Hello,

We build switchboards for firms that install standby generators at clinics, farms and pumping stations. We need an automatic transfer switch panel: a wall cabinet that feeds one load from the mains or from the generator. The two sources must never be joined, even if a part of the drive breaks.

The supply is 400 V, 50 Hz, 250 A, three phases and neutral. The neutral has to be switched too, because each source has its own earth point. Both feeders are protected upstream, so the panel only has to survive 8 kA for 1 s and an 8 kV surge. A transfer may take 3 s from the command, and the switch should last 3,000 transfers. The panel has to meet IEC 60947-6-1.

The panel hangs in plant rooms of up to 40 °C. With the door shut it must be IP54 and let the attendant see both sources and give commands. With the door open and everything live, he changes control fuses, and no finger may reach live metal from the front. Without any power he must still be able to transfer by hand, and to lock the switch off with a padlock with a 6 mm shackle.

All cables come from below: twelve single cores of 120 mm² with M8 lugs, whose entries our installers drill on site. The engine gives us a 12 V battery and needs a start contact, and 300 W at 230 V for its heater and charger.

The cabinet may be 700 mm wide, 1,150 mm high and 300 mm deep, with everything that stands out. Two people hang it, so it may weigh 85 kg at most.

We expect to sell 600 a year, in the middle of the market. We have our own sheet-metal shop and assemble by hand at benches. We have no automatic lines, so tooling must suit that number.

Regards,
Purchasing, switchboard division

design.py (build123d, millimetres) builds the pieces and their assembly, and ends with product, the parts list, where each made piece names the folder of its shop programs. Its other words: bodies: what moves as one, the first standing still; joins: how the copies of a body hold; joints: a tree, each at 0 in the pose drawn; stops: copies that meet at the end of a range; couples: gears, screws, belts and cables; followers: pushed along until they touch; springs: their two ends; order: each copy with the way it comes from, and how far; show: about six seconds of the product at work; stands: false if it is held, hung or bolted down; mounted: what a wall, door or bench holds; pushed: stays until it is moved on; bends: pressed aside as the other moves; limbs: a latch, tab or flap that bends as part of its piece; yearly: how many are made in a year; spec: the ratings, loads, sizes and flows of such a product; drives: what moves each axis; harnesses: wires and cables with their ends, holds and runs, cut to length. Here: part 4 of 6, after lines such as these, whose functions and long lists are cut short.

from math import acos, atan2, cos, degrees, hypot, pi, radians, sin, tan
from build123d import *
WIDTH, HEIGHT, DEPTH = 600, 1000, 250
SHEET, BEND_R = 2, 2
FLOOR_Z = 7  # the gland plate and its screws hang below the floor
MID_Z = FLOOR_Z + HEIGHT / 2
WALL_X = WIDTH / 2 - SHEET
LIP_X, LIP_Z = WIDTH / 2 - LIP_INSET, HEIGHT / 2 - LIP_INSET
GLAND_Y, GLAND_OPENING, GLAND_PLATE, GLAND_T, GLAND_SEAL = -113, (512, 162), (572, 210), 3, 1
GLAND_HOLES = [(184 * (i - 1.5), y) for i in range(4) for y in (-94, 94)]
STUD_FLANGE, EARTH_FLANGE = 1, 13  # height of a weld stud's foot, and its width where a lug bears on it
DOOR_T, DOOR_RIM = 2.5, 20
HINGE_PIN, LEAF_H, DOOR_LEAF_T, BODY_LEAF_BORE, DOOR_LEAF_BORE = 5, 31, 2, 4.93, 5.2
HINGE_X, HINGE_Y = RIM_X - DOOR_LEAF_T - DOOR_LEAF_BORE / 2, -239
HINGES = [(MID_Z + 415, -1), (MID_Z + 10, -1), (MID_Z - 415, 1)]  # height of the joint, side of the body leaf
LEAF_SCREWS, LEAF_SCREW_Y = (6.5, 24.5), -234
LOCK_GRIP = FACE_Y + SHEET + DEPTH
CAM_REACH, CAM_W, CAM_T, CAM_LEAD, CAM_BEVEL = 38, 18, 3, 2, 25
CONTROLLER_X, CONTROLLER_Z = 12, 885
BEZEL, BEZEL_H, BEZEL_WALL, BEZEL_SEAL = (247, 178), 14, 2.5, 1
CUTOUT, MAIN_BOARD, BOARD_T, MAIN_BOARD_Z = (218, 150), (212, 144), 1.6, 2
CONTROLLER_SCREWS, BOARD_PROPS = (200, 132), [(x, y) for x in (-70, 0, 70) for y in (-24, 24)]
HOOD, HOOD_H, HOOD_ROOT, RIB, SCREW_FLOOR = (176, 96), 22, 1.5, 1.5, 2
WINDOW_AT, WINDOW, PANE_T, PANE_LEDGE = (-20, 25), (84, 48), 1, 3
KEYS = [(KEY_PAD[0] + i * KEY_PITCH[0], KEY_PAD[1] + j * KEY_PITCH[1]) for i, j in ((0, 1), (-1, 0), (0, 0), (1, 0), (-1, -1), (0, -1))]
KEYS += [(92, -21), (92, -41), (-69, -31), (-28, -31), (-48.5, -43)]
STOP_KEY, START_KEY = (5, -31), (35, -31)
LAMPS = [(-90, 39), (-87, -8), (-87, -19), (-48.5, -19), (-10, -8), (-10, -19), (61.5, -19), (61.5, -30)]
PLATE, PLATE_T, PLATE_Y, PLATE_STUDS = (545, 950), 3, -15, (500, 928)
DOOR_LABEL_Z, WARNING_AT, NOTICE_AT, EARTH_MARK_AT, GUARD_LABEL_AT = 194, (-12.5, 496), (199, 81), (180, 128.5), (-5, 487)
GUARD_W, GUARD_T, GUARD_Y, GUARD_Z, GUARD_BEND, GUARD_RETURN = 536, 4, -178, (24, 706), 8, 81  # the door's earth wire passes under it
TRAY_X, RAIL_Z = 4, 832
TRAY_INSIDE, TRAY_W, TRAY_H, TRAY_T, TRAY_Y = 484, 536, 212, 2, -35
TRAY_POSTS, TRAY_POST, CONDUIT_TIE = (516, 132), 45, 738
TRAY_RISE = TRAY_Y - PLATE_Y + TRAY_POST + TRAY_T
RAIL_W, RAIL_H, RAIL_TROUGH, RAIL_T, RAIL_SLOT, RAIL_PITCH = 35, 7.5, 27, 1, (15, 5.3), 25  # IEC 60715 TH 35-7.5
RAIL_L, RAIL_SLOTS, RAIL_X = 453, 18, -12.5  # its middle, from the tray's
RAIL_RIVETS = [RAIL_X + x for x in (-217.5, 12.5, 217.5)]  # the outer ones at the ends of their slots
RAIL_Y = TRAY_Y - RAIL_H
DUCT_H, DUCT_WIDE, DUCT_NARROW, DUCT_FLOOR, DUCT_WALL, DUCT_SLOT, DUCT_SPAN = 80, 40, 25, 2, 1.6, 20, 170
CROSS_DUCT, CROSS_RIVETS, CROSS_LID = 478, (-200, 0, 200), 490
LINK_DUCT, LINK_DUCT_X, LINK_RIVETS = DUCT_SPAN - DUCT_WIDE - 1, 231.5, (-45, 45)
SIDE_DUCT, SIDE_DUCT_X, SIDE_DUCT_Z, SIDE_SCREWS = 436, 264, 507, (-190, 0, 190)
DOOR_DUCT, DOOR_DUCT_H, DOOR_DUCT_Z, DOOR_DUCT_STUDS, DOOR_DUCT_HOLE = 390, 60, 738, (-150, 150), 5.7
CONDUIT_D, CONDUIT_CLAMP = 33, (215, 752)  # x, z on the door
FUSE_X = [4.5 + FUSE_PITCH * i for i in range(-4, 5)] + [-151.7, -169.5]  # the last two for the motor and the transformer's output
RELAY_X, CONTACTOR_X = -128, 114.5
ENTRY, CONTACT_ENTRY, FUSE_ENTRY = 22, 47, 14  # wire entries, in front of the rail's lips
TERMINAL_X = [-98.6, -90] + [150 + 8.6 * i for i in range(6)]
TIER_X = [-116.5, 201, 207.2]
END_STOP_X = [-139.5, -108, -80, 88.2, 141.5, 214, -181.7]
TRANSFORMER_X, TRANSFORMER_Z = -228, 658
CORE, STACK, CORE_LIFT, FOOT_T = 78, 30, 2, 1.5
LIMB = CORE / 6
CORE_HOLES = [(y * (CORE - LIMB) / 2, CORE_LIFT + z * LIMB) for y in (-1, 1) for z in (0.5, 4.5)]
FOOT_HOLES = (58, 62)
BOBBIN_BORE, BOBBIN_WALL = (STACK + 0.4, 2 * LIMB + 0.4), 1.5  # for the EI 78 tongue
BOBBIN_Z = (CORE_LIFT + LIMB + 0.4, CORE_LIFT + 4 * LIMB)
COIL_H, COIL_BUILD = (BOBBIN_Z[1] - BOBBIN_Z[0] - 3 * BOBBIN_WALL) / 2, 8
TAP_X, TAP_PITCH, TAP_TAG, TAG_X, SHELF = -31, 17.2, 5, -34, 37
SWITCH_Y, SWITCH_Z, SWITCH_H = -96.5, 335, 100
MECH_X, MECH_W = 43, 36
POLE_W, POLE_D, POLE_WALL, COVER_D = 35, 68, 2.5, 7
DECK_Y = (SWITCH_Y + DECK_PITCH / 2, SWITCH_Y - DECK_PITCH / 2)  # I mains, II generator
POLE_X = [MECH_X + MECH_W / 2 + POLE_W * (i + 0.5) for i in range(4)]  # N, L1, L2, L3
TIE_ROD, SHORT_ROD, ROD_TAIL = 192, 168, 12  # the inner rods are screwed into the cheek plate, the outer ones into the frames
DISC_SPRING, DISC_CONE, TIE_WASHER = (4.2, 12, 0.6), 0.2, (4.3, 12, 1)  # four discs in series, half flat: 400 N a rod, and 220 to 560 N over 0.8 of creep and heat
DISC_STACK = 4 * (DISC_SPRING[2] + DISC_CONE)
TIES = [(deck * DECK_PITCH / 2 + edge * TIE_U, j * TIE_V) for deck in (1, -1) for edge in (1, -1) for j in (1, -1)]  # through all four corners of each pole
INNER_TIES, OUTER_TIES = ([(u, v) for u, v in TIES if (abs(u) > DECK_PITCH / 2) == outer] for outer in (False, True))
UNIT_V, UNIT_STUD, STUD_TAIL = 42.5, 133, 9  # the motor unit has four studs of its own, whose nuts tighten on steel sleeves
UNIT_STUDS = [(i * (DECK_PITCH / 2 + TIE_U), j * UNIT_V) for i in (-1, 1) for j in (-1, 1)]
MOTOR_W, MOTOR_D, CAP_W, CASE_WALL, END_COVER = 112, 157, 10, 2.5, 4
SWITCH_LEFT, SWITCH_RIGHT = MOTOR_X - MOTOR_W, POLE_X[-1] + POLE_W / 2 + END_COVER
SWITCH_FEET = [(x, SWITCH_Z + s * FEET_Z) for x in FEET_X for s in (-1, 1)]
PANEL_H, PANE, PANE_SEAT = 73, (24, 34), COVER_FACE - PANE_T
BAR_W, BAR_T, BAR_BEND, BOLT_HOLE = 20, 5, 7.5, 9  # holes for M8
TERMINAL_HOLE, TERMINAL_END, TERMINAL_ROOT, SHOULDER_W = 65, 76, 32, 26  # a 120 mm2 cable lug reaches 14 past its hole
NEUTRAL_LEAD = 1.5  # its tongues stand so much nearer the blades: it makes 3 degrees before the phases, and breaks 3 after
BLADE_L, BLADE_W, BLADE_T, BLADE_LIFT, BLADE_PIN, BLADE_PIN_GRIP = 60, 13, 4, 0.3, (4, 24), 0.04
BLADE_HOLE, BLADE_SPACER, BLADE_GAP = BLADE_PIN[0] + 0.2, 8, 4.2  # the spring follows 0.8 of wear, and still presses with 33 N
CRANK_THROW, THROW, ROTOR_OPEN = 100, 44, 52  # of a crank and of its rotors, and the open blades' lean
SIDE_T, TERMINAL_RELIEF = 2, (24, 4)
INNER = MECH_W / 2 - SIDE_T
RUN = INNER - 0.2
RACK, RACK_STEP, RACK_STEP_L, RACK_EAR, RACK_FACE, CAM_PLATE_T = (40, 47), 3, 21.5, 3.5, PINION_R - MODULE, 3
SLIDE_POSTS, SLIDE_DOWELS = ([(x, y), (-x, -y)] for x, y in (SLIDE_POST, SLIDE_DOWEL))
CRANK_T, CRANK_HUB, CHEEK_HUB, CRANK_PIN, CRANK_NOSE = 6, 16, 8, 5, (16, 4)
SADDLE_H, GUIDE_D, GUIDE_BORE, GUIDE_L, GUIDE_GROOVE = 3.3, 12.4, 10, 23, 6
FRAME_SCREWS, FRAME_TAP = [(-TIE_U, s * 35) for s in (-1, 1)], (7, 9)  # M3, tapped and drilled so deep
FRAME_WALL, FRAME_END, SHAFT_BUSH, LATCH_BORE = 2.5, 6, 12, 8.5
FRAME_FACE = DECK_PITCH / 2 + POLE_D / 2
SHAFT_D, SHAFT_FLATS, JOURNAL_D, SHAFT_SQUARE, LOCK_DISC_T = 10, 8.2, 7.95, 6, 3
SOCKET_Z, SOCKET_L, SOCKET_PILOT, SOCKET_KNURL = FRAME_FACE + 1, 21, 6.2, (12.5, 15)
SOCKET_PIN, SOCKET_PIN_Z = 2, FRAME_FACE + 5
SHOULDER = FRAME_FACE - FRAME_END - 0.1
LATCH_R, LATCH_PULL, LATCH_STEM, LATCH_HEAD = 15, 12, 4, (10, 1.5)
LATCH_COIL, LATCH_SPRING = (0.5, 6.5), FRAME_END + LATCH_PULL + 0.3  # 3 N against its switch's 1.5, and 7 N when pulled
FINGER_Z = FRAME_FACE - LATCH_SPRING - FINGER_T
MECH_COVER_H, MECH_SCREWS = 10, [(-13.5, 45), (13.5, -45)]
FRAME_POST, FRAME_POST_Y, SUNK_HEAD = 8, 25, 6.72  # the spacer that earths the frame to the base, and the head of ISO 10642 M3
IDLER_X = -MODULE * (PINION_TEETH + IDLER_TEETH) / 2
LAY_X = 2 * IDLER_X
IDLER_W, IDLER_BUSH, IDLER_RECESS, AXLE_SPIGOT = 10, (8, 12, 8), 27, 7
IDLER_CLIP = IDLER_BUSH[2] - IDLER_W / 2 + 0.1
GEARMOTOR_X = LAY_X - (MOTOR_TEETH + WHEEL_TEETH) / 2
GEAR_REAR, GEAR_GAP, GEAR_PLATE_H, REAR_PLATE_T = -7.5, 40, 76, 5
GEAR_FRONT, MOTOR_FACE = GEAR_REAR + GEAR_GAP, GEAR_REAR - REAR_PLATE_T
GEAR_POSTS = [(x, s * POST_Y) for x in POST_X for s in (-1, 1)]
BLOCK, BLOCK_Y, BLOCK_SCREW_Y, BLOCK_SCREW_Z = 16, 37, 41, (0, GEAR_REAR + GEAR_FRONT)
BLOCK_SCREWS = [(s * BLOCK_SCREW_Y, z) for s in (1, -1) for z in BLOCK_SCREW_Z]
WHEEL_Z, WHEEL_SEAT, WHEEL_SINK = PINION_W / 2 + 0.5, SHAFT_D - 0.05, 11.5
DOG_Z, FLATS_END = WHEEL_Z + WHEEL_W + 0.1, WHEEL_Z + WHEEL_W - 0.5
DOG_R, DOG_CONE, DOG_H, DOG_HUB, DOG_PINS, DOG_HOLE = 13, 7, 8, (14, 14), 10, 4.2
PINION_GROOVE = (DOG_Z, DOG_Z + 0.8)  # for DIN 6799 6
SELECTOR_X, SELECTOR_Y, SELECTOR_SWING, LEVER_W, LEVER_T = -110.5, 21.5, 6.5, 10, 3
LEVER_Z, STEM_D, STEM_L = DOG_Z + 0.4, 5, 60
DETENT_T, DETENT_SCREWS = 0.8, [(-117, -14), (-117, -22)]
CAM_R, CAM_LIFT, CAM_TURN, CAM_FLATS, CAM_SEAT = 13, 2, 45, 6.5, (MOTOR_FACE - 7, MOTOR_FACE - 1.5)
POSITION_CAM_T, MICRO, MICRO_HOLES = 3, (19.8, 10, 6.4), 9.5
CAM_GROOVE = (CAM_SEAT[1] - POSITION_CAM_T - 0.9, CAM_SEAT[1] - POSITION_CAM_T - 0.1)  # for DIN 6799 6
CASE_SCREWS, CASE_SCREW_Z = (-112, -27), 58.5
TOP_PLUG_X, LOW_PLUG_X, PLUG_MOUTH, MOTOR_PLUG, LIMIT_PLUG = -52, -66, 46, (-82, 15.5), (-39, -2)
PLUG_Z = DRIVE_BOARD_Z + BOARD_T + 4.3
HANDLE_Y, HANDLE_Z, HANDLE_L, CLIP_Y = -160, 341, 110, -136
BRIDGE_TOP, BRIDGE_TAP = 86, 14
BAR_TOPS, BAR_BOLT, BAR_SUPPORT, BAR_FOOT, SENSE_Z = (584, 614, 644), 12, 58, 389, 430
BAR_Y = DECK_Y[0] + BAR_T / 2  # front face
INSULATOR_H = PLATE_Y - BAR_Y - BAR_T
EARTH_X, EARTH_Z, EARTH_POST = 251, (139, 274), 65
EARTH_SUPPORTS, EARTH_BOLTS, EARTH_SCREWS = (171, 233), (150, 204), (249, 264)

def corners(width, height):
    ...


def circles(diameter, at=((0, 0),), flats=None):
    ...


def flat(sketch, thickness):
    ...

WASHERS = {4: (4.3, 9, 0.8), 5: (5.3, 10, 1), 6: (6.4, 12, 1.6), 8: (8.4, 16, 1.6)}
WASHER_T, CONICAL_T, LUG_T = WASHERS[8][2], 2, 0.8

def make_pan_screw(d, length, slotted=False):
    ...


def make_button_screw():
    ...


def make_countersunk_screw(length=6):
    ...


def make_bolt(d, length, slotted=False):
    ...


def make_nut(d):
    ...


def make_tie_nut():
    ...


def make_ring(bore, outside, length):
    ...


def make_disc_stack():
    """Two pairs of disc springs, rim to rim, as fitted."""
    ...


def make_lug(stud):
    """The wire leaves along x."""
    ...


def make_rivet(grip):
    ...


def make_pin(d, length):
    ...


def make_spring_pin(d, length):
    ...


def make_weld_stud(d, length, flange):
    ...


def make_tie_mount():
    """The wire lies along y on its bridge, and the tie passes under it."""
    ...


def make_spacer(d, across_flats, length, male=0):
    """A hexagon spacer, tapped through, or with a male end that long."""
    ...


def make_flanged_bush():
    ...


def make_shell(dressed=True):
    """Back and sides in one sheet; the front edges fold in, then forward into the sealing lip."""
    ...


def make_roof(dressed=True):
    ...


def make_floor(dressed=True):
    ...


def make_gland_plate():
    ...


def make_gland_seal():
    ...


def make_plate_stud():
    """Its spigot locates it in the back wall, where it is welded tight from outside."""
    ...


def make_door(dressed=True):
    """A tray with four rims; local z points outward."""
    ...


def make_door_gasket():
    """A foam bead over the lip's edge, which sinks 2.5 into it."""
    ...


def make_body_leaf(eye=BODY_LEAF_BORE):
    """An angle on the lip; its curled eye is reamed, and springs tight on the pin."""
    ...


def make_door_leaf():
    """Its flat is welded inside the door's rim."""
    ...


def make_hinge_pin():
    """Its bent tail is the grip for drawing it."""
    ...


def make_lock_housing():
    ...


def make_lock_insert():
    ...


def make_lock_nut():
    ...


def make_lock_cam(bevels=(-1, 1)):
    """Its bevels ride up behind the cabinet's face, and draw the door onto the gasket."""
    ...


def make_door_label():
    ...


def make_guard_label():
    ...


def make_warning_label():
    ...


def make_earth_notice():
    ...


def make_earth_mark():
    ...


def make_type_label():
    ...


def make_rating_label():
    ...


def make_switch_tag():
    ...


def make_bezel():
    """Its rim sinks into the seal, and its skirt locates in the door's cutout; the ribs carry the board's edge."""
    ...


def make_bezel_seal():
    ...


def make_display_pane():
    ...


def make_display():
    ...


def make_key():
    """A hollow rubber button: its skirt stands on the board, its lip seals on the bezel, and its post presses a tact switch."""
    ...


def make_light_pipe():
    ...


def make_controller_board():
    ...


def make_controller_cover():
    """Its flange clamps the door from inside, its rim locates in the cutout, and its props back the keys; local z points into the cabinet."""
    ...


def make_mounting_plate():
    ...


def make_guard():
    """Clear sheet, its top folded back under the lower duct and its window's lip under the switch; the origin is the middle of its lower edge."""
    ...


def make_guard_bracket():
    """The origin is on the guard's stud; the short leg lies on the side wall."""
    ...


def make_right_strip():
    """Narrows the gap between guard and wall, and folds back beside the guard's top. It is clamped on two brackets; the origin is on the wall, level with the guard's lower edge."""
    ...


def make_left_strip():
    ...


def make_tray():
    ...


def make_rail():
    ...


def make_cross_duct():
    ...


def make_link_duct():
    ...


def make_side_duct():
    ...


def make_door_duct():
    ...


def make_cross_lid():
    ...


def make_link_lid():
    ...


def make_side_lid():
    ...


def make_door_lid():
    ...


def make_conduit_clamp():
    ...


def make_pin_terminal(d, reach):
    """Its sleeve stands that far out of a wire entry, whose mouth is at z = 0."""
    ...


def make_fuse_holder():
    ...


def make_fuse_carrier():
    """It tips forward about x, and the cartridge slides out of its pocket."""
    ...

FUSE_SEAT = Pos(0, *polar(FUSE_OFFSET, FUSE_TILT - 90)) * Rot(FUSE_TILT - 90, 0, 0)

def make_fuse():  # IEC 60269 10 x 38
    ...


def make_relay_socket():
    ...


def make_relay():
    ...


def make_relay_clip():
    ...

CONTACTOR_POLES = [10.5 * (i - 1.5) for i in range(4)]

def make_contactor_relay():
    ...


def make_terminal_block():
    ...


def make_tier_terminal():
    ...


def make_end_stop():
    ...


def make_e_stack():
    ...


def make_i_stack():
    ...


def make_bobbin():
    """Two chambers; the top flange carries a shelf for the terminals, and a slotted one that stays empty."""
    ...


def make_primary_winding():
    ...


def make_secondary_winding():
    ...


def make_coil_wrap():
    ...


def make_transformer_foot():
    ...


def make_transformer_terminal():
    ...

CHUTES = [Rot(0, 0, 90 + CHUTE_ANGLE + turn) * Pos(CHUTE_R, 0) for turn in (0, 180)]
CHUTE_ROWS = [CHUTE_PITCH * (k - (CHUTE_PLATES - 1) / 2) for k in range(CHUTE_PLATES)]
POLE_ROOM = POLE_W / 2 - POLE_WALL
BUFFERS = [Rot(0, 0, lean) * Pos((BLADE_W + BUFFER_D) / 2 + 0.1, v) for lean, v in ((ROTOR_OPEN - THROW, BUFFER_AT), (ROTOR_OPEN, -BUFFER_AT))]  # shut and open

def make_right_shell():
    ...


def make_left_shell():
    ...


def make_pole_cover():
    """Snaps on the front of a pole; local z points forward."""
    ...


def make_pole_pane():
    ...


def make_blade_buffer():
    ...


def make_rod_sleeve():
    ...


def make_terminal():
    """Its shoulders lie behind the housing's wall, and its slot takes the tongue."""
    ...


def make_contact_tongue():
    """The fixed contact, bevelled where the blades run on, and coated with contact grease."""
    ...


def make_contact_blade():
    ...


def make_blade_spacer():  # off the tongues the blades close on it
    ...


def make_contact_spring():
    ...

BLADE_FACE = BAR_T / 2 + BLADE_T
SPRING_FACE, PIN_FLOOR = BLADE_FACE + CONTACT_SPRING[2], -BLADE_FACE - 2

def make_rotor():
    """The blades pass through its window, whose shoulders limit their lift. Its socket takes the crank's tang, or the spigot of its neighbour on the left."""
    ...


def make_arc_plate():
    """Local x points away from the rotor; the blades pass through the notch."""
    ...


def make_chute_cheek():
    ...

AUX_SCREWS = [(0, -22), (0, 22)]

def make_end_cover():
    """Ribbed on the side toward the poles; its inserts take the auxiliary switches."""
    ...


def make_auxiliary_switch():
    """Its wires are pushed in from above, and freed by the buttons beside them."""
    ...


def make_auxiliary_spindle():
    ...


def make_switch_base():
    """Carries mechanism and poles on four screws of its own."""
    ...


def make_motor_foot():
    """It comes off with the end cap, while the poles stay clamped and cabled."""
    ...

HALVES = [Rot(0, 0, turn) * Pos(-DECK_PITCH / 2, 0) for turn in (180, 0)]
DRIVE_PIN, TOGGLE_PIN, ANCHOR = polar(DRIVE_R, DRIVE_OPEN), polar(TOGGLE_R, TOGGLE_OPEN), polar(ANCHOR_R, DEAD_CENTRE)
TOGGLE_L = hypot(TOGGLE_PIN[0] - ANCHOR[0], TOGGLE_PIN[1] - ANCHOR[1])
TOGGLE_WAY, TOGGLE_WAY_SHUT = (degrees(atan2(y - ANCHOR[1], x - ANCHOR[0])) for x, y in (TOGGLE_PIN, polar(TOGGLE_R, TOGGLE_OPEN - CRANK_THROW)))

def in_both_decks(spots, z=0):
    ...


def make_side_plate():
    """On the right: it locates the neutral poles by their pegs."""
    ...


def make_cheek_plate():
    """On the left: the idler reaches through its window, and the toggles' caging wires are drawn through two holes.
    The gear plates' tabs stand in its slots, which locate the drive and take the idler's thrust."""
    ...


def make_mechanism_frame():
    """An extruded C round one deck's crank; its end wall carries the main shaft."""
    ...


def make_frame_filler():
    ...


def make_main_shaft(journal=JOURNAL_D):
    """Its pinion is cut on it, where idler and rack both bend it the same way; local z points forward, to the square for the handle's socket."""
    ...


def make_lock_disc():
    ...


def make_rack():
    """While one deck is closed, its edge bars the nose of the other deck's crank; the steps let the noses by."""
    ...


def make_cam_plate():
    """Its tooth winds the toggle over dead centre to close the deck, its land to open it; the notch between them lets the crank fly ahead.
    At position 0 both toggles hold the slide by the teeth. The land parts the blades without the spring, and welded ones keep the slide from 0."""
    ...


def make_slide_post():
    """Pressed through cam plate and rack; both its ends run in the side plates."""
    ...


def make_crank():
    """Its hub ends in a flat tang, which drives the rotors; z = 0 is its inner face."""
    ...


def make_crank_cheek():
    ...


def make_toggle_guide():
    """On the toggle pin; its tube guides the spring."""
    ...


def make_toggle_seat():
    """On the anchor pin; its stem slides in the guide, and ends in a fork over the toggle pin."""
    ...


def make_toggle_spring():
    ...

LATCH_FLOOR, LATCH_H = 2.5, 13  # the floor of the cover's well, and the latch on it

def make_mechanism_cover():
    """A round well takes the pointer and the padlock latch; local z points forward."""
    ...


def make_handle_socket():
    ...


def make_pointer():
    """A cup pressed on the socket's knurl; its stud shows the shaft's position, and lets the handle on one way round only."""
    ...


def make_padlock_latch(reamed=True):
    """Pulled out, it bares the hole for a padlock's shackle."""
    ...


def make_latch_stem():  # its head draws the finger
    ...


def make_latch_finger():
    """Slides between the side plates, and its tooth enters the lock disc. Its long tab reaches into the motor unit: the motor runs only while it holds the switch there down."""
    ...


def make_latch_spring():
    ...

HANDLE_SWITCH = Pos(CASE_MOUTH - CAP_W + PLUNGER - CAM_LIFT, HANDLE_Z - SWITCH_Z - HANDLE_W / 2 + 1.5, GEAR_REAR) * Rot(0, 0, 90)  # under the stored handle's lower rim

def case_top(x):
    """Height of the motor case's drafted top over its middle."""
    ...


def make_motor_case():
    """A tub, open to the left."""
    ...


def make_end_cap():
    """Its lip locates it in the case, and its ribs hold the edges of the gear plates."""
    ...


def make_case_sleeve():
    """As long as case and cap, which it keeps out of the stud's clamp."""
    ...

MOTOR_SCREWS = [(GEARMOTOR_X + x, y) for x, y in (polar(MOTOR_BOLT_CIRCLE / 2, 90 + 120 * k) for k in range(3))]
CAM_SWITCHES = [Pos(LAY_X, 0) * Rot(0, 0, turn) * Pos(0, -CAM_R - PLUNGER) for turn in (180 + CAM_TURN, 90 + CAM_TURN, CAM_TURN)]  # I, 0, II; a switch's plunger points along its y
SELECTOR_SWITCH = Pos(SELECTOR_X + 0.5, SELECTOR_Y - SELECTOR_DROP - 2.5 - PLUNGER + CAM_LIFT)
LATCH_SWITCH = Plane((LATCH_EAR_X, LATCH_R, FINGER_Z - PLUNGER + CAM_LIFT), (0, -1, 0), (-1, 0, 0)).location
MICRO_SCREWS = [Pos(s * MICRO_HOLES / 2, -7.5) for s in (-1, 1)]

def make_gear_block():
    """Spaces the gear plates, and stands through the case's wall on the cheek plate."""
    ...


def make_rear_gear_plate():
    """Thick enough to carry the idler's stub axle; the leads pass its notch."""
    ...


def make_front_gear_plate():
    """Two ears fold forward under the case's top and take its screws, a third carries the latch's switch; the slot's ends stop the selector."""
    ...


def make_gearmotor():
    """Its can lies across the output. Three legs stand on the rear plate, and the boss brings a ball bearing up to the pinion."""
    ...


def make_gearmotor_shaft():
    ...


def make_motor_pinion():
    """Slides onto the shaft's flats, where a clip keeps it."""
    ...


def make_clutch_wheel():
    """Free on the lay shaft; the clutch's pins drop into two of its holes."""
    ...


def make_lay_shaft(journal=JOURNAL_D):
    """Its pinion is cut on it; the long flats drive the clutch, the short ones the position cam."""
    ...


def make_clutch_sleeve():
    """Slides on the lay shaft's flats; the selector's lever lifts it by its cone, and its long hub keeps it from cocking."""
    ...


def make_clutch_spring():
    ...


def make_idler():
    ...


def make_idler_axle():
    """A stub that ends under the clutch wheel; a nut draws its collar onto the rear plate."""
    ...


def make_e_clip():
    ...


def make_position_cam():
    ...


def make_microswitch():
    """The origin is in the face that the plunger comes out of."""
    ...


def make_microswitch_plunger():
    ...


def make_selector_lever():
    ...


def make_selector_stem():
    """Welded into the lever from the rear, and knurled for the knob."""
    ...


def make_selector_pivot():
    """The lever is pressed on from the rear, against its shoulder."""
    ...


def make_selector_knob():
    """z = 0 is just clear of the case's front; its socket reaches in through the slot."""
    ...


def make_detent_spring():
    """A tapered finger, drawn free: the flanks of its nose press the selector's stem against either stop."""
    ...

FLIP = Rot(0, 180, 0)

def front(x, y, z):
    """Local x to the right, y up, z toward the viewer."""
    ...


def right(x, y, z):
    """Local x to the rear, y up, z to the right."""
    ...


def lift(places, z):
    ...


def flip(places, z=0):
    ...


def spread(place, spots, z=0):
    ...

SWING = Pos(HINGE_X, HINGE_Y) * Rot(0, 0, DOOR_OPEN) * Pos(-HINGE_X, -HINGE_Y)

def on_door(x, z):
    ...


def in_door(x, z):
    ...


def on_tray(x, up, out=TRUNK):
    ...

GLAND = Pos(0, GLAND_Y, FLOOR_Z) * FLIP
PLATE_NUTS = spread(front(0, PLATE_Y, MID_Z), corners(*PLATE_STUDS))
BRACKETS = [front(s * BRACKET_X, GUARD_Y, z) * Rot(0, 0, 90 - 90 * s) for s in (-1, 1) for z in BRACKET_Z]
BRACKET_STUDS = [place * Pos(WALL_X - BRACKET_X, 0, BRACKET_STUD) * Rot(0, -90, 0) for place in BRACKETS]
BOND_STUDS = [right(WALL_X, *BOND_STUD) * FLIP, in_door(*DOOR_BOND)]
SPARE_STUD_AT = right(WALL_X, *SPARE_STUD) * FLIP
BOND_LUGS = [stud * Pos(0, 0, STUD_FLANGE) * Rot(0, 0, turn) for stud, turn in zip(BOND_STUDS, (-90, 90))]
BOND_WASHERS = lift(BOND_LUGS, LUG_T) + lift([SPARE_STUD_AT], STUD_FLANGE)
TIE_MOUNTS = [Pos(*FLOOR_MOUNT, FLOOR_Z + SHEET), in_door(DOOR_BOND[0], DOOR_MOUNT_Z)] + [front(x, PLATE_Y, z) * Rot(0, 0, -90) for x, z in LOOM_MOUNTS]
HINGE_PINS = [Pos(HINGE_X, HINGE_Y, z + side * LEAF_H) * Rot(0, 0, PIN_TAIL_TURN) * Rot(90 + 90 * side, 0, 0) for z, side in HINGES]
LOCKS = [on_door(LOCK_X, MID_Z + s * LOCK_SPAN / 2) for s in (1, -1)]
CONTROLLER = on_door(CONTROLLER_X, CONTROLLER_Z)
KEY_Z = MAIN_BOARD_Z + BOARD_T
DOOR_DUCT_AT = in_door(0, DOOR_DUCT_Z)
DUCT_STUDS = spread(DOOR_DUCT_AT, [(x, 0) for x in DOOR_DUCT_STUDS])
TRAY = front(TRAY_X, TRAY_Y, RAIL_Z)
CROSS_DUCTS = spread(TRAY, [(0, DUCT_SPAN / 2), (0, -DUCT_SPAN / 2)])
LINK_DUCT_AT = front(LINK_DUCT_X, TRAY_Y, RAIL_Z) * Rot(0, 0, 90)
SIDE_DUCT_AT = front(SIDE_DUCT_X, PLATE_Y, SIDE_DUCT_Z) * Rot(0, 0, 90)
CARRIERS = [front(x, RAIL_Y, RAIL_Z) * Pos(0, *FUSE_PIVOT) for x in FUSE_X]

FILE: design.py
CARTRIDGES = [f"Fuse-{n}" for n in range(1, 8)] + ["Transformer fuse-1", "Fuse-8", "Motor fuse-1", "Fuse-9"]

# Screw clamps on the rail, "a" above and "b" below: copy, x, height over the rail's middle, depth, and the duct's slot that the wires take
CLAMPS = {
    **{f"F{n}{side}": (f"Fuse holder-{n}", x, up, depth, round((x - TRAY_X) / DUCT_SLOT)) for n, x in enumerate(FUSE_X, 1) for side, up, depth in (("a", 37.5, ENTRY), ("b", -38.5, FUSE_ENTRY))},
    **{f"X{n}a": (f"Terminal block-{n}", x, 22, ENTRY, slot) for n, (x, slot) in enumerate(zip(TERMINAL_X, (-5, -5, 7, 8, 8, 9, 9, 10)), 1)},
    "X2b": ("Terminal block-2", TERMINAL_X[1], -22, ENTRY, -5),
    **{f"T{n}{tier}{side}": (f"Tier terminal-{n}", TIER_X[n - 1], s * up, depth, slot) for n, side, s, slot in ((1, "a", 1, -6), (1, "b", -1, -6), (2, "a", 1, 10), (3, "a", 1, 10))
       for tier, up, depth in (("rear", 30, ENTRY), ("front", 16, CONTACT_ENTRY))},
    **{f"K1{side}": ("Relay socket-1", RELAY_X, up, ENTRY, -7) for side, up in (("a", 38), ("b", -41))},
    **{f"K2{part}{side}": ("Contactor relay-1", CONTACTOR_X + x, up, depth, slot) for side, up in (("a", 37), ("b", -38))
       for part, x, depth, slot in zip(("coil", "L1", "L2", "N1", "N2"), CONTACTOR_POLES[:1] + CONTACTOR_POLES, [ENTRY] + 4 * [CONTACT_ENTRY], (5, 5, 5, 6, 6))},
}
# Pin terminals: diameter and reach of the sleeve, and the clamps that take one
PINS = {
    "Orange pin": (5.4, 11, ("X1a", "X2a", "X2b", "X3a", "X4a", "X7a", "X8a")),
    "Yellow pin": (6.8, 8, ("F1a", "F8a", "F9a", "F8b", "F9b", "K2L2a", "K2N1a", "K2N2a")),
    "Red pin": (5.4, 7, ("K2L1a", "K2L1b", "K2L2b", "K2N1b", "K2N2b", "T1frontb", "T2fronta", "T3fronta")),
}
MOUTHS = {name: Pos(*on_tray(x, up, RAIL_H + depth)) * Rot(0, 0 if up > 0 else 180, 0) for name, (_, x, up, depth, _) in CLAMPS.items()}

TRANSFORMER = front(TRANSFORMER_X, PLATE_Y, TRANSFORMER_Z)
COILS = [TRANSFORMER * Pos(0, 0, BOBBIN_Z[0] + BOBBIN_WALL + k * (BOBBIN_WALL + COIL_H)) for k in (0, 1)]
CORE_SCREWS = [TRANSFORMER * Pos(STACK / 2 + FOOT_T, y, z) * Rot(0, 90, 0) for y, z in CORE_HOLES]
TAPS = spread(TRANSFORMER, [(TAP_X, TAP_PITCH * i) for i in (1, 0, -1)], BOBBIN_Z[1] + 2)
TAP_BLOCKS = ["Transformer terminal-1", "Transformer terminal-2", "Transformer terminal-3"]

POLES = [right(x, y, SWITCH_Z) for y in DECK_Y for x in POLE_X]
CONTACTS = [pole * Rot(0, 0, turn) for pole in POLES for turn in (0, 180)]
TONGUES = [contact * Pos(-NEUTRAL_LEAD if k % (2 * len(POLE_X)) < 2 else 0, 0) for k, contact in enumerate(CONTACTS)]
ROTORS = [pole * Rot(0, 0, ROTOR_OPEN) for pole in POLES]
ARC_CHUTES = [pole * chute for pole in POLES for chute in CHUTES]
POLE_COVERS = [front(x, y - POLE_D / 2, SWITCH_Z) for y in DECK_Y for x in POLE_X]
AUXILIARIES = [right(SWITCH_RIGHT, y, SWITCH_Z) for y in DECK_Y]
TIE_END, UNIT_END = right(SWITCH_RIGHT, SWITCH_Y, SWITCH_Z), right(SWITCH_LEFT, SWITCH_Y, SWITCH_Z)
# The rearmost rods and studs bear on an upstand, the others on washers
TIE_WASHERS, UNIT_WASHERS = spread(TIE_END, TIES[2:]), flip(spread(UNIT_END, UNIT_STUDS[:2]))
TIE_SPRINGS = spread(TIE_END, TIES[:2], SHEET) + lift(TIE_WASHERS, TIE_WASHER[2])
UNIT_NUTS = lift(UNIT_WASHERS, TIE_WASHER[2]) + flip(spread(UNIT_END, UNIT_STUDS[2:]), -SHEET)

MECHANISM = right(MECH_X, SWITCH_Y, SWITCH_Z)
CRANKS = [MECHANISM * half for half in HALVES]
PLATE_SCREWS = [MECHANISM * screw for screw in in_both_decks(FRAME_SCREWS)]
ANCHORS = [crank * Pos(*ANCHOR) for crank in CRANKS]
TOGGLES = [anchor * Rot(0, 0, TOGGLE_WAY + 90) * Rot(90, 0, 0) for anchor in ANCHORS]
DRIVE = front(MECH_X, SWITCH_Y, SWITCH_Z)
FACE = DRIVE * Pos(0, 0, FRAME_FACE)
LAY = DRIVE * Pos(LAY_X, 0)
MOTOR = DRIVE * Pos(GEARMOTOR_X, 0, MOTOR_FACE)
MICROSWITCHES = flip([DRIVE * switch for switch in CAM_SWITCHES], MOTOR_FACE) + flip([DRIVE * SELECTOR_SWITCH], GEAR_FRONT) + [DRIVE * LATCH_SWITCH, DRIVE * HANDLE_SWITCH]
HELD_DOWN = (2, 5, 6)  # the switches of position 0, of the latch and of the stored handle
TOP_HEADER = DRIVE * Pos(TOP_PLUG_X, PLUG_MOUTH - 12, PLUG_Z) * Rot(-90, 0, 0)
HANDLE = right(SWITCH_LEFT, HANDLE_Y, HANDLE_Z) * Rot(180, 0, 0)
CLIP = right(SWITCH_LEFT, CLIP_Y, HANDLE_Z) * FLIP

BARS = [front(x, BAR_Y, BAR_FOOT) for x in POLE_X[1:]]
INSULATORS = [front(x, PLATE_Y, top - BAR_SUPPORT) for x, top in zip(POLE_X[1:], BAR_TOPS)]
EARTH_Y = PLATE_Y - EARTH_POST - BAR_T
UPPER, LOWER = SWITCH_Z + TERMINAL_HOLE, SWITCH_Z - TERMINAL_HOLE
# M8 joints: where the conical washers lie
BAR_SEATS = [front(x, BAR_Y + (BAR_T if k else 0), UPPER) * FLIP for k, x in enumerate(POLE_X)]
NEUTRAL_SEAT, *BRIDGE_SEATS = [front(x, DECK_Y[1] - BAR_T / 2, UPPER) for x in POLE_X]
BRIDGE_NUTS = [front(x, DECK_Y[0] - 1.5 * BAR_T, UPPER) for x in POLE_X] + flip([NEUTRAL_SEAT, *BRIDGE_SEATS], -2 * BAR_T)
SOURCE_SEATS = [front(x, y - BAR_T / 2, LOWER) for y in DECK_Y for x in POLE_X]
LOAD_SEATS = [front(x, BAR_Y, top - BAR_BOLT) for x, top in zip(POLE_X[1:], BAR_TOPS)] + [front(EARTH_X, EARTH_Y, z) for z in EARTH_BOLTS]
NUT_SEATS = SOURCE_SEATS + [NEUTRAL_SEAT] + LOAD_SEATS
SOURCE_LUGS = [place * Rot(0, 0, -90) for place in lift(SOURCE_SEATS, -BAR_T - LUG_T)]
SPARE_TAP, *LOAD_TAPS = [front(x, BAR_Y, SENSE_Z) * Rot(0, 0, 90) for x in POLE_X[1:]]
SMALL_LUGS = [Pos(POLE_X[0], SWITCH_Y + BRIDGE_TAP, SWITCH_Z + BRIDGE_TOP), *LOAD_TAPS] + [front(EARTH_X, EARTH_Y, z) * Rot(0, 0, 180) for z in EARTH_SCREWS]
SUPPORT_HEADS = lift(INSULATORS, INSULATOR_H + BAR_T) + [front(EARTH_X, EARTH_Y, z) for z in EARTH_SUPPORTS]


def copies(piece, places):
    return [place * piece for place in places]


def on_rail(piece, xs):
    return [front(x, RAIL_Y, RAIL_Z) * piece for x in xs]


def pin_terminals(piece):
    d, reach, clamps = PINS[piece]
    return copies(make_pin_terminal(d, reach), [MOUTHS[name] for name in clamps])


if __name__ == "__main__":
    key = make_key()
    assembly = Compound(children=[
        Pos(0, 0, MID_Z) * make_shell(),  # Shell-1
        Pos(0, 0, FLOOR_Z + HEIGHT) * make_roof(),  # Roof-1
        Pos(0, 0, FLOOR_Z) * FLIP * make_floor(),  # Floor-1
        GLAND * make_gland_seal(),  # Gland seal-1
        GLAND * Pos(0, 0, GLAND_SEAL) * make_gland_plate(),  # Gland plate-1
        *copies(make_button_screw(), spread(GLAND, GLAND_HOLES, GLAND_SEAL + GLAND_T)),  # Gland screw
        *copies(make_plate_stud(), lift(PLATE_NUTS, PLATE_Y + SHEET)),  # Plate stud
        *copies(make_weld_stud(6, 14, 7.5), BRACKET_STUDS),  # Bracket stud
        *copies(make_weld_stud(6, 14, EARTH_FLANGE), BOND_STUDS + [SPARE_STUD_AT]),  # Earth stud
        *copies(make_lug(6), BOND_LUGS),  # Bond lug
        *copies(make_ring(*WASHERS[6]), BOND_WASHERS),  # Bond washer
        *copies(make_nut(6), lift(BOND_WASHERS, WASHER_T)),  # Bond nut
        *copies(make_tie_mount(), TIE_MOUNTS),  # Tie mount
        *copies(make_body_leaf(), [Pos(HINGE_X, HINGE_Y, z + (side - 1) * LEAF_H / 2) for z, side in HINGES]),  # Body leaf
        *copies(make_pan_screw(4, 4), [right(LIP_X - SHEET, LEAF_SCREW_Y, z + side * s) * FLIP for z, side in HINGES for s in LEAF_SCREWS]),  # Leaf screw
        *copies(make_hinge_pin(), HINGE_PINS),  # Hinge pin

        on_door(0, MID_Z) * make_door(),  # Door-1
        in_door(0, MID_Z) * make_door_gasket(),  # Door gasket-1
        *copies(make_door_leaf(), [SWING * Pos(HINGE_X, HINGE_Y, z - (side + 1) * (LEAF_H + 0.5) / 2) for z, side in HINGES]),  # Door leaf

        on_door(CONTROLLER_X, DOOR_LABEL_Z) * make_door_label(),  # Door label-1
        *copies(make_lock_housing(), LOCKS),  # Lock housing
        *copies(make_lock_insert(), LOCKS),  # Lock insert
        *copies(make_lock_nut(), flip(LOCKS, -DOOR_T)),  # Lock nut
        *copies(make_lock_cam(), flip(LOCKS, -LOCK_GRIP)),  # Lock cam
        *copies(make_ring(*WASHERS[5]), flip(LOCKS, -LOCK_GRIP - CAM_T)),  # Cam washer
        *copies(make_pan_screw(5, 10), flip(LOCKS, -LOCK_GRIP - CAM_T - 1)),  # Cam screw
        *copies(make_weld_stud(4, 10, 5.5), DUCT_STUDS + [in_door(*CONDUIT_CLAMP)]),  # Duct stud
        in_door(*CONDUIT_CLAMP) * make_conduit_clamp(),  # Conduit clamp-1
        DOOR_DUCT_AT * make_door_duct(),  # Door duct-1
        *copies(make_ring(*WASHERS[4]), lift(DUCT_STUDS, DUCT_FLOOR)),  # Duct washer
        *copies(make_nut(4), lift(DUCT_STUDS, DUCT_FLOOR + WASHERS[4][2])),  # Duct nut
        DOOR_DUCT_AT * Pos(0, 0, DOOR_DUCT_H) * make_door_lid(),  # Door lid-1

        CONTROLLER * make_bezel_seal(),  # Bezel seal-1
        CONTROLLER * Pos(0, 0, BEZEL_SEAL) * make_bezel(),  # Bezel-1
        CONTROLLER * Pos(*WINDOW_AT, BEZEL_SEAL + BEZEL_H - PANE_T) * make_display_pane(),  # Display pane-1
        CONTROLLER * Pos(*WINDOW_AT, KEY_Z) * make_display(),  # Display-1
        *copies(key, spread(CONTROLLER, KEYS, KEY_Z)),  # Key
        CONTROLLER * Pos(*STOP_KEY, KEY_Z) * key,  # Stop key-1
        CONTROLLER * Pos(*START_KEY, KEY_Z) * key,  # Start key-1
        *copies(make_light_pipe(), spread(CONTROLLER, LAMPS, BEZEL_SEAL + BEZEL_H)),  # Light pipe
        CONTROLLER * Pos(0, 0, MAIN_BOARD_Z) * make_controller_board(),  # Controller board-1
        in_door(CONTROLLER_X, CONTROLLER_Z) * make_controller_cover(),  # Controller cover-1
        *copies(make_pan_screw(2.9, 9.5), flip(spread(CONTROLLER, corners(*CONTROLLER_SCREWS), MAIN_BOARD_Z - SCREW_FLOOR))),  # Controller screw

        front(0, PLATE_Y, MID_Z) * make_mounting_plate(),  # Mounting plate-1
        *copies(make_ring(*WASHERS[8]), PLATE_NUTS),  # Plate washer
        *copies(make_nut(8), lift(PLATE_NUTS, WASHER_T)),  # Plate nut
        front(0, PLATE_Y, 0) * Pos(*WARNING_AT) * make_warning_label(),  # Warning label-1
        front(0, PLATE_Y, 0) * Pos(*NOTICE_AT) * make_earth_notice(),  # Earth notice-1
        front(0, PLATE_Y, 0) * Pos(*EARTH_MARK_AT) * make_earth_mark(),  # Earth mark-1
        *copies(make_guard_bracket(), BRACKETS),  # Guard bracket
        front(-WALL_X, GUARD_Y, GUARD_Z[0]) * make_left_strip(),  # Left strip-1
        front(WALL_X, GUARD_Y, GUARD_Z[0]) * make_right_strip(),  # Right strip-1
        *copies(make_ring(*WASHERS[6]), lift(BRACKET_STUDS, 2 * SHEET)),  # Bracket washer
        *copies(make_nut(6), lift(BRACKET_STUDS, 2 * SHEET + WASHER_T)),  # Bracket nut
        *copies(flat(circles(6), 16), lift(BRACKETS, -SHEET)),  # Guard stud
        front(0, GUARD_Y, GUARD_Z[0]) * make_guard(),  # Guard-1
        *copies(make_ring(6.4, 18, WASHER_T), lift(BRACKETS, GUARD_T)),  # Guard washer
        *copies(make_nut(6), lift(BRACKETS, GUARD_T + WASHER_T)),  # Guard nut
        front(0, GUARD_Y - GUARD_T, 0) * Pos(*GUARD_LABEL_AT) * make_guard_label(),  # Guard label-1

        *copies(make_spacer(6, 10, TRAY_POST, 8), spread(front(TRAY_X, PLATE_Y, RAIL_Z), corners(*TRAY_POSTS))),  # Tray post
        TRAY * make_tray(),  # Tray-1
        *copies(make_bolt(6, 12), spread(TRAY, corners(*TRAY_POSTS), TRAY_RISE)),  # Tray bolt
        TRAY * Pos(-TRAY_POSTS[0] / 2, 0, TRAY_RISE) * make_type_label(),  # Type label-1
        TRAY * Pos(RAIL_X, 0) * make_rail(),  # Rail-1
        *copies(make_rivet(TRAY_T + RAIL_T), spread(TRAY, [(x, 0) for x in RAIL_RIVETS], RAIL_T)),  # Rail rivet
        *copies(make_cross_duct(), CROSS_DUCTS),  # Cross duct
        *copies(make_cross_lid(), [CROSS_DUCTS[0] * Pos(6, 0, DUCT_H), CROSS_DUCTS[1] * Pos(-3, 0, DUCT_H)]),  # Cross lid
        LINK_DUCT_AT * make_link_duct(),  # Link duct-1
        LINK_DUCT_AT * Pos(0, 0, DUCT_H) * make_link_lid(),  # Link lid-1
        *copies(make_rivet(TRAY_T + DUCT_FLOOR), [d * Pos(x, 0, DUCT_FLOOR) for d in CROSS_DUCTS for x in CROSS_RIVETS] + [LINK_DUCT_AT * Pos(x, 0, DUCT_FLOOR) for x in LINK_RIVETS]),  # Duct rivet
        SIDE_DUCT_AT * make_side_duct(),  # Side duct-1
        SIDE_DUCT_AT * Pos(0, 0, DUCT_H) * make_side_lid(),  # Side lid-1
        *copies(make_pan_screw(4, 8), [SIDE_DUCT_AT * Pos(x, 0, DUCT_FLOOR) for x in SIDE_SCREWS]),  # Duct screw
        *on_rail(make_fuse_holder(), FUSE_X),  # Fuse holder
        *copies(make_fuse_carrier(), CARRIERS),  # Fuse carrier
        *copies(make_fuse(), [carrier * FUSE_SEAT for carrier in CARRIERS[:7] + CARRIERS[8:9] + CARRIERS[10:]]),  # Fuse
        CARRIERS[7] * FUSE_SEAT * make_fuse(),  # Transformer fuse-1
        CARRIERS[9] * FUSE_SEAT * make_fuse(),  # Motor fuse-1
        *on_rail(make_relay_socket(), [RELAY_X]),  # Relay socket
        *on_rail(make_relay(), [RELAY_X]),  # Start relay
        *on_rail(make_relay_clip(), [RELAY_X]),  # Relay clip
        *on_rail(make_contactor_relay(), [CONTACTOR_X]),  # Contactor relay
        *on_rail(make_terminal_block(), TERMINAL_X),  # Terminal block
        *on_rail(make_tier_terminal(), TIER_X),  # Tier terminal
        *on_rail(make_end_stop(), END_STOP_X),  # End stop
        *pin_terminals("Orange pin"),  # Orange pin
        *pin_terminals("Yellow pin"),  # Yellow pin
        *pin_terminals("Red pin"),  # Red pin

        TRANSFORMER * make_e_stack(),  # E stack-1
        TRANSFORMER * make_i_stack(),  # I stack-1
        TRANSFORMER * make_bobbin(),  # Bobbin-1
        COILS[0] * make_primary_winding(),  # Primary winding-1
        COILS[1] * make_secondary_winding(),  # Secondary winding-1
        *copies(make_coil_wrap(), COILS),  # Coil wrap
        *copies(make_transformer_foot(), [TRANSFORMER, TRANSFORMER * Rot(0, 0, 180)]),  # Transformer foot
        *copies(make_pan_screw(4, 40), flip(CORE_SCREWS, -STACK - 2 * FOOT_T)),  # Core screw
        *copies(make_nut(4), CORE_SCREWS),  # Core nut
        *copies(make_transformer_terminal(), TAPS),  # Transformer terminal
        TRANSFORMER * Pos(-3.5, 0, CORE_LIFT + 5 * LIMB) * make_rating_label(),  # Rating label-1
        *copies(make_pan_screw(4, 8), spread(TRANSFORMER, corners(*FOOT_HOLES), FOOT_T)),  # Transformer screw

        *copies(make_left_shell(), POLES),  # Left shell
        *copies(make_right_shell(), POLES),  # Right shell
        *copies(make_pole_cover(), POLE_COVERS),  # Pole cover
        *copies(make_pole_pane(), lift(POLE_COVERS, PANE_SEAT) + POLE_COVERS),  # Pole pane
        *copies(make_blade_buffer(), [pole * buffer * Pos(0, 0, -POLE_ROOM) for pole in POLES for buffer in BUFFERS]),  # Blade buffer
        *copies(make_terminal(), [contact * Rot(0, 90, 0) for contact in CONTACTS]),  # Terminal
        *copies(make_contact_tongue(), TONGUES),  # Contact tongue
        *copies(make_rotor(), ROTORS),  # Rotor
        *copies(make_contact_blade(), [rotor * Pos(0, 0, z) for rotor in ROTORS for z in (BAR_T / 2, -BLADE_FACE)]),  # Contact blade
        *copies(make_blade_spacer(), lift(ROTORS, -BLADE_GAP / 2)),  # Blade spacer
        *copies(make_contact_spring(), lift(ROTORS, BLADE_FACE)),  # Contact spring
        *copies(make_pin(*BLADE_PIN), lift(ROTORS, PIN_FLOOR)),  # Blade pin
        *copies(make_arc_plate(), [chute * Pos(0, y) * Rot(90, 0, 0) for chute in ARC_CHUTES for y in CHUTE_ROWS]),  # Arc plate
        *copies(make_chute_cheek(), [chute * Pos(0, 0, z) for chute in ARC_CHUTES for z in (-POLE_ROOM, POLE_ROOM - 1)]),  # Chute cheek
        right(SWITCH_RIGHT - END_COVER, SWITCH_Y, SWITCH_Z) * make_end_cover(),  # End cover-1
        *copies(make_ring(3, 4, -END_COVER), [place * Pos(u, v) for place in AUXILIARIES for u, v in AUX_SCREWS]),  # Cover insert
        *copies(make_auxiliary_switch(), AUXILIARIES),  # Auxiliary switch
        *copies(make_auxiliary_spindle(), [place * Rot(0, 0, ROTOR_OPEN) for place in AUXILIARIES]),  # Auxiliary spindle
        *copies(make_pan_screw(3, 12), [place * Pos(u, v, 8.5) for place in AUXILIARIES for u, v in AUX_SCREWS]),  # Auxiliary screw
        front(MECH_X, PLATE_Y, SWITCH_Z) * make_switch_base(),  # Switch base-1
        front(MECH_X, PLATE_Y, SWITCH_Z) * make_motor_foot(),  # Motor foot-1
        front(MECH_X, PLATE_Y - SHEET - FRAME_POST, SWITCH_Z + FRAME_POST_Y) * FLIP * make_spacer(3, 5.5, FRAME_POST, FRAME_END),  # Frame post-1
        front(MECH_X, PLATE_Y, SWITCH_Z + FRAME_POST_Y) * FLIP * make_countersunk_screw(),  # Frame screw-1
        *copies(make_pan_screw(5, 10), [front(x, PLATE_Y - SHEET, z) for x, z in SWITCH_FEET]),  # Base screw
        *copies(flat(circles(4), -TIE_ROD), spread(TIE_END, INNER_TIES, ROD_TAIL)),  # Tie rod
        *copies(flat(circles(4), -SHORT_ROD), spread(TIE_END, OUTER_TIES, ROD_TAIL)),  # Short tie rod
        *copies(make_rod_sleeve(), spread(MECHANISM, TIES, MECH_W / 2)),  # Rod sleeve
        *copies(make_ring(*TIE_WASHER), TIE_WASHERS),  # Tie washer
        *copies(make_disc_stack(), TIE_SPRINGS),  # Disc stack
        *copies(make_tie_nut(), lift(TIE_SPRINGS, DISC_STACK)),  # Tie nut

        MECHANISM * Pos(0, 0, INNER) * make_side_plate(),  # Side plate-1
        MECHANISM * Pos(0, 0, -MECH_W / 2) * make_cheek_plate(),  # Cheek plate-1
        *copies(make_countersunk_screw(8), lift(PLATE_SCREWS, MECH_W / 2) + flip(PLATE_SCREWS, -MECH_W / 2)),  # Plate screw
        *copies(make_mechanism_frame(), CRANKS),  # Mechanism frame
        *copies(make_frame_filler(), spread(MECHANISM, [(0, s * (SWITCH_H - FRAME_WALL) / 2) for s in (1, -1)])),  # Frame filler
        *copies(make_ring(8, SHAFT_BUSH, FRAME_END), [DRIVE * Pos(0, 0, z) for z in (-FRAME_FACE, FRAME_FACE - FRAME_END)]),  # Shaft bush
        DRIVE * make_main_shaft(),  # Main shaft-1
        DRIVE * Pos(0, 0, SHOULDER - LOCK_DISC_T) * make_lock_disc(),  # Lock disc-1
        MECHANISM * make_rack(),  # Rack-1
        *copies(make_cam_plate(), lift(CRANKS, RACK_FACE - CAM_PLATE_T)),  # Cam plate
        *copies(make_slide_post(), spread(MECHANISM, SLIDE_POSTS)),  # Slide post
        *copies(make_pin(4, 8), spread(MECHANISM, SLIDE_DOWELS, RACK_FACE - CAM_PLATE_T)),  # Slide dowel
        *copies(make_crank(), lift(CRANKS, RUN - CRANK_T)),  # Crank
        *copies(make_crank_cheek(), lift(CRANKS, CRANK_T - RUN)),  # Crank cheek
        *copies(make_pin(CRANK_PIN, 10), [crank * Pos(*DRIVE_PIN, RUN - 10) for crank in CRANKS]),  # Drive pin
        *copies(make_pin(CRANK_PIN, MECH_W), [crank * Pos(*TOGGLE_PIN, -MECH_W / 2) for crank in CRANKS]),  # Toggle pin
        *copies(make_pin(CRANK_PIN, 35), lift(ANCHORS, -17.5)),  # Anchor pin
        *copies(make_toggle_seat(), TOGGLES),  # Toggle seat
        *copies(make_toggle_guide(), flip(TOGGLES, TOGGLE_L)),  # Toggle guide
        *copies(make_toggle_spring(), lift(TOGGLES, SADDLE_H)),  # Toggle spring
        FACE * make_mechanism_cover(),  # Mechanism cover-1
        *copies(make_pan_screw(3, 8), spread(FACE, MECH_SCREWS, COVER_D - 2.4)),  # Cover screw
        FACE * Pos(0, -31, MECH_COVER_H) * make_switch_tag(),  # Switch tag-1
        DRIVE * Pos(0, 0, SOCKET_Z) * make_handle_socket(),  # Handle socket-1
        DRIVE * Pos(-5, 0, SOCKET_PIN_Z) * Rot(0, 90, 0) * make_spring_pin(SOCKET_PIN, 10),  # Socket pin-1
        FACE * Pos(0, 0, LATCH_FLOOR + 1) * make_pointer(),  # Pointer-1
        FACE * Pos(0, 0, LATCH_FLOOR) * make_padlock_latch(),  # Padlock latch-1
        FACE * Pos(0, LATCH_R) * make_latch_stem(),  # Latch stem-1
        DRIVE * Pos(0, LATCH_R, FINGER_Z) * make_latch_finger(),  # Latch finger-1
        FACE * Pos(0, LATCH_R, -LATCH_SPRING) * make_latch_spring(),  # Latch spring-1

        DRIVE * make_motor_case(),  # Motor case-1
        DRIVE * make_end_cap(),  # End cap-1
        *copies(make_case_sleeve(), spread(UNIT_END, UNIT_STUDS)),  # Case sleeve
        *copies(make_ring(*TIE_WASHER), UNIT_WASHERS),  # Unit washer
        *copies(flat(circles(4), -UNIT_STUD), flip(spread(UNIT_END, UNIT_STUDS), -STUD_TAIL)),  # Unit stud
        *copies(make_tie_nut(), UNIT_NUTS),  # Unit nut
        *copies(make_countersunk_screw(), [DRIVE * Location((x, case_top(x), CASE_SCREW_Z), (-90, 0, 0)) for x in CASE_SCREWS]),  # Case screw
        DRIVE * Pos(0, 0, MOTOR_FACE) * make_rear_gear_plate(),  # Rear gear plate-1
        DRIVE * Pos(0, 0, GEAR_FRONT) * make_front_gear_plate(),  # Front gear plate-1
        *copies(make_spacer(4, 7, GEAR_GAP), spread(DRIVE, GEAR_POSTS[:2], GEAR_REAR)),  # Gear post
        *copies(make_gear_block(), [DRIVE, DRIVE * Pos(0, 0, GEAR_REAR + GEAR_FRONT) * Rot(180, 0, 0)]),  # Gear block
        *copies(make_pan_screw(4, 20), [DRIVE * Pos(-MECH_W / 2 - BLOCK, y, z) * Rot(0, -90, 0) for y, z in BLOCK_SCREWS]),  # Block screw
        *copies(make_pan_screw(4, 10), flip(spread(DRIVE, GEAR_POSTS, MOTOR_FACE)) + spread(DRIVE, GEAR_POSTS, GEAR_FRONT + SIDE_T)),  # Post screw
        MOTOR * make_gearmotor(),  # Gearmotor-1
        MOTOR * make_gearmotor_shaft(),  # Gearmotor shaft-1
        *copies(make_pan_screw(4, 10), spread(DRIVE, MOTOR_SCREWS, GEAR_REAR)),  # Motor screw
        DRIVE * Pos(GEARMOTOR_X, 0, WHEEL_Z) * make_motor_pinion(),  # Motor pinion-1
        DRIVE * Pos(GEARMOTOR_X, 0, PINION_GROOVE[0]) * make_e_clip(),  # Pinion clip-1
        *copies(make_flanged_bush(), [LAY * Pos(0, 0, GEAR_REAR), LAY * Pos(0, 0, GEAR_FRONT) * FLIP]),  # Lay bush
        LAY * make_lay_shaft(),  # Lay shaft-1
        LAY * Pos(0, 0, WHEEL_Z) * make_clutch_wheel(),  # Clutch wheel-1
        LAY * Pos(0, 0, DOG_Z) * make_clutch_sleeve(),  # Clutch sleeve-1
        *copies(make_pin(4, 10), spread(LAY, [(-DOG_PINS, 0), (DOG_PINS, 0)], DOG_Z - 2.6)),  # Clutch pin
        LAY * Pos(0, 0, DOG_Z + DOG_H) * make_clutch_spring(),  # Clutch spring-1
        LAY * Pos(0, 0, CAM_SEAT[1] - POSITION_CAM_T) * make_position_cam(),  # Position cam-1
        LAY * Pos(0, 0, CAM_GROOVE[0]) * make_e_clip(),  # Cam clip-1
        DRIVE * Pos(IDLER_X, 0) * make_idler_axle(),  # Idler axle-1
        DRIVE * Pos(IDLER_X, 0, MOTOR_FACE) * FLIP * make_ring(*WASHERS[6]),  # Idler washer-1
        DRIVE * Pos(IDLER_X, 0, MOTOR_FACE - WASHER_T) * FLIP * Rot(0, 0, 30) * make_nut(6),  # Idler nut-1
        DRIVE * Pos(IDLER_X, 0, IDLER_CLIP) * make_e_clip(),  # Idler clip-1
        DRIVE * Pos(IDLER_X, 0) * make_idler(),  # Idler-1
        DRIVE * Pos(IDLER_X, 0, -IDLER_W / 2) * make_ring(*IDLER_BUSH),  # Idler bush-1
        *copies(make_microswitch(), MICROSWITCHES),  # Microswitch
        *copies(make_microswitch_plunger(), [place * Pos(0, -CAM_LIFT if n in HELD_DOWN else 0) for n, place in enumerate(MICROSWITCHES, 1)]),  # Microswitch plunger
        *copies(make_pan_screw(2, 8), [place * screw * Pos(0, 0, MICRO[2]) for place in MICROSWITCHES for screw in MICRO_SCREWS]),  # Microswitch screw
        DRIVE * Pos(IDLER_X, SELECTOR_Y) * make_selector_pivot(),  # Selector pivot-1
        DRIVE * Pos(IDLER_X, SELECTOR_Y, LEVER_Z) * make_selector_lever(),  # Selector lever-1
        DRIVE * Pos(SELECTOR_X, SELECTOR_Y, LEVER_Z) * make_selector_stem(),  # Selector stem-1
        DRIVE * Pos(SELECTOR_X, SELECTOR_Y, MOTOR_D / 2 + 1) * make_selector_knob(),  # Selector knob-1
        DRIVE * Pos(0, 0, GEAR_FRONT + SIDE_T) * make_detent_spring(),  # Detent spring-1
        *copies(make_pan_screw(3, 4), spread(DRIVE, DETENT_SCREWS, GEAR_FRONT + SIDE_T + DETENT_T)),  # Detent screw
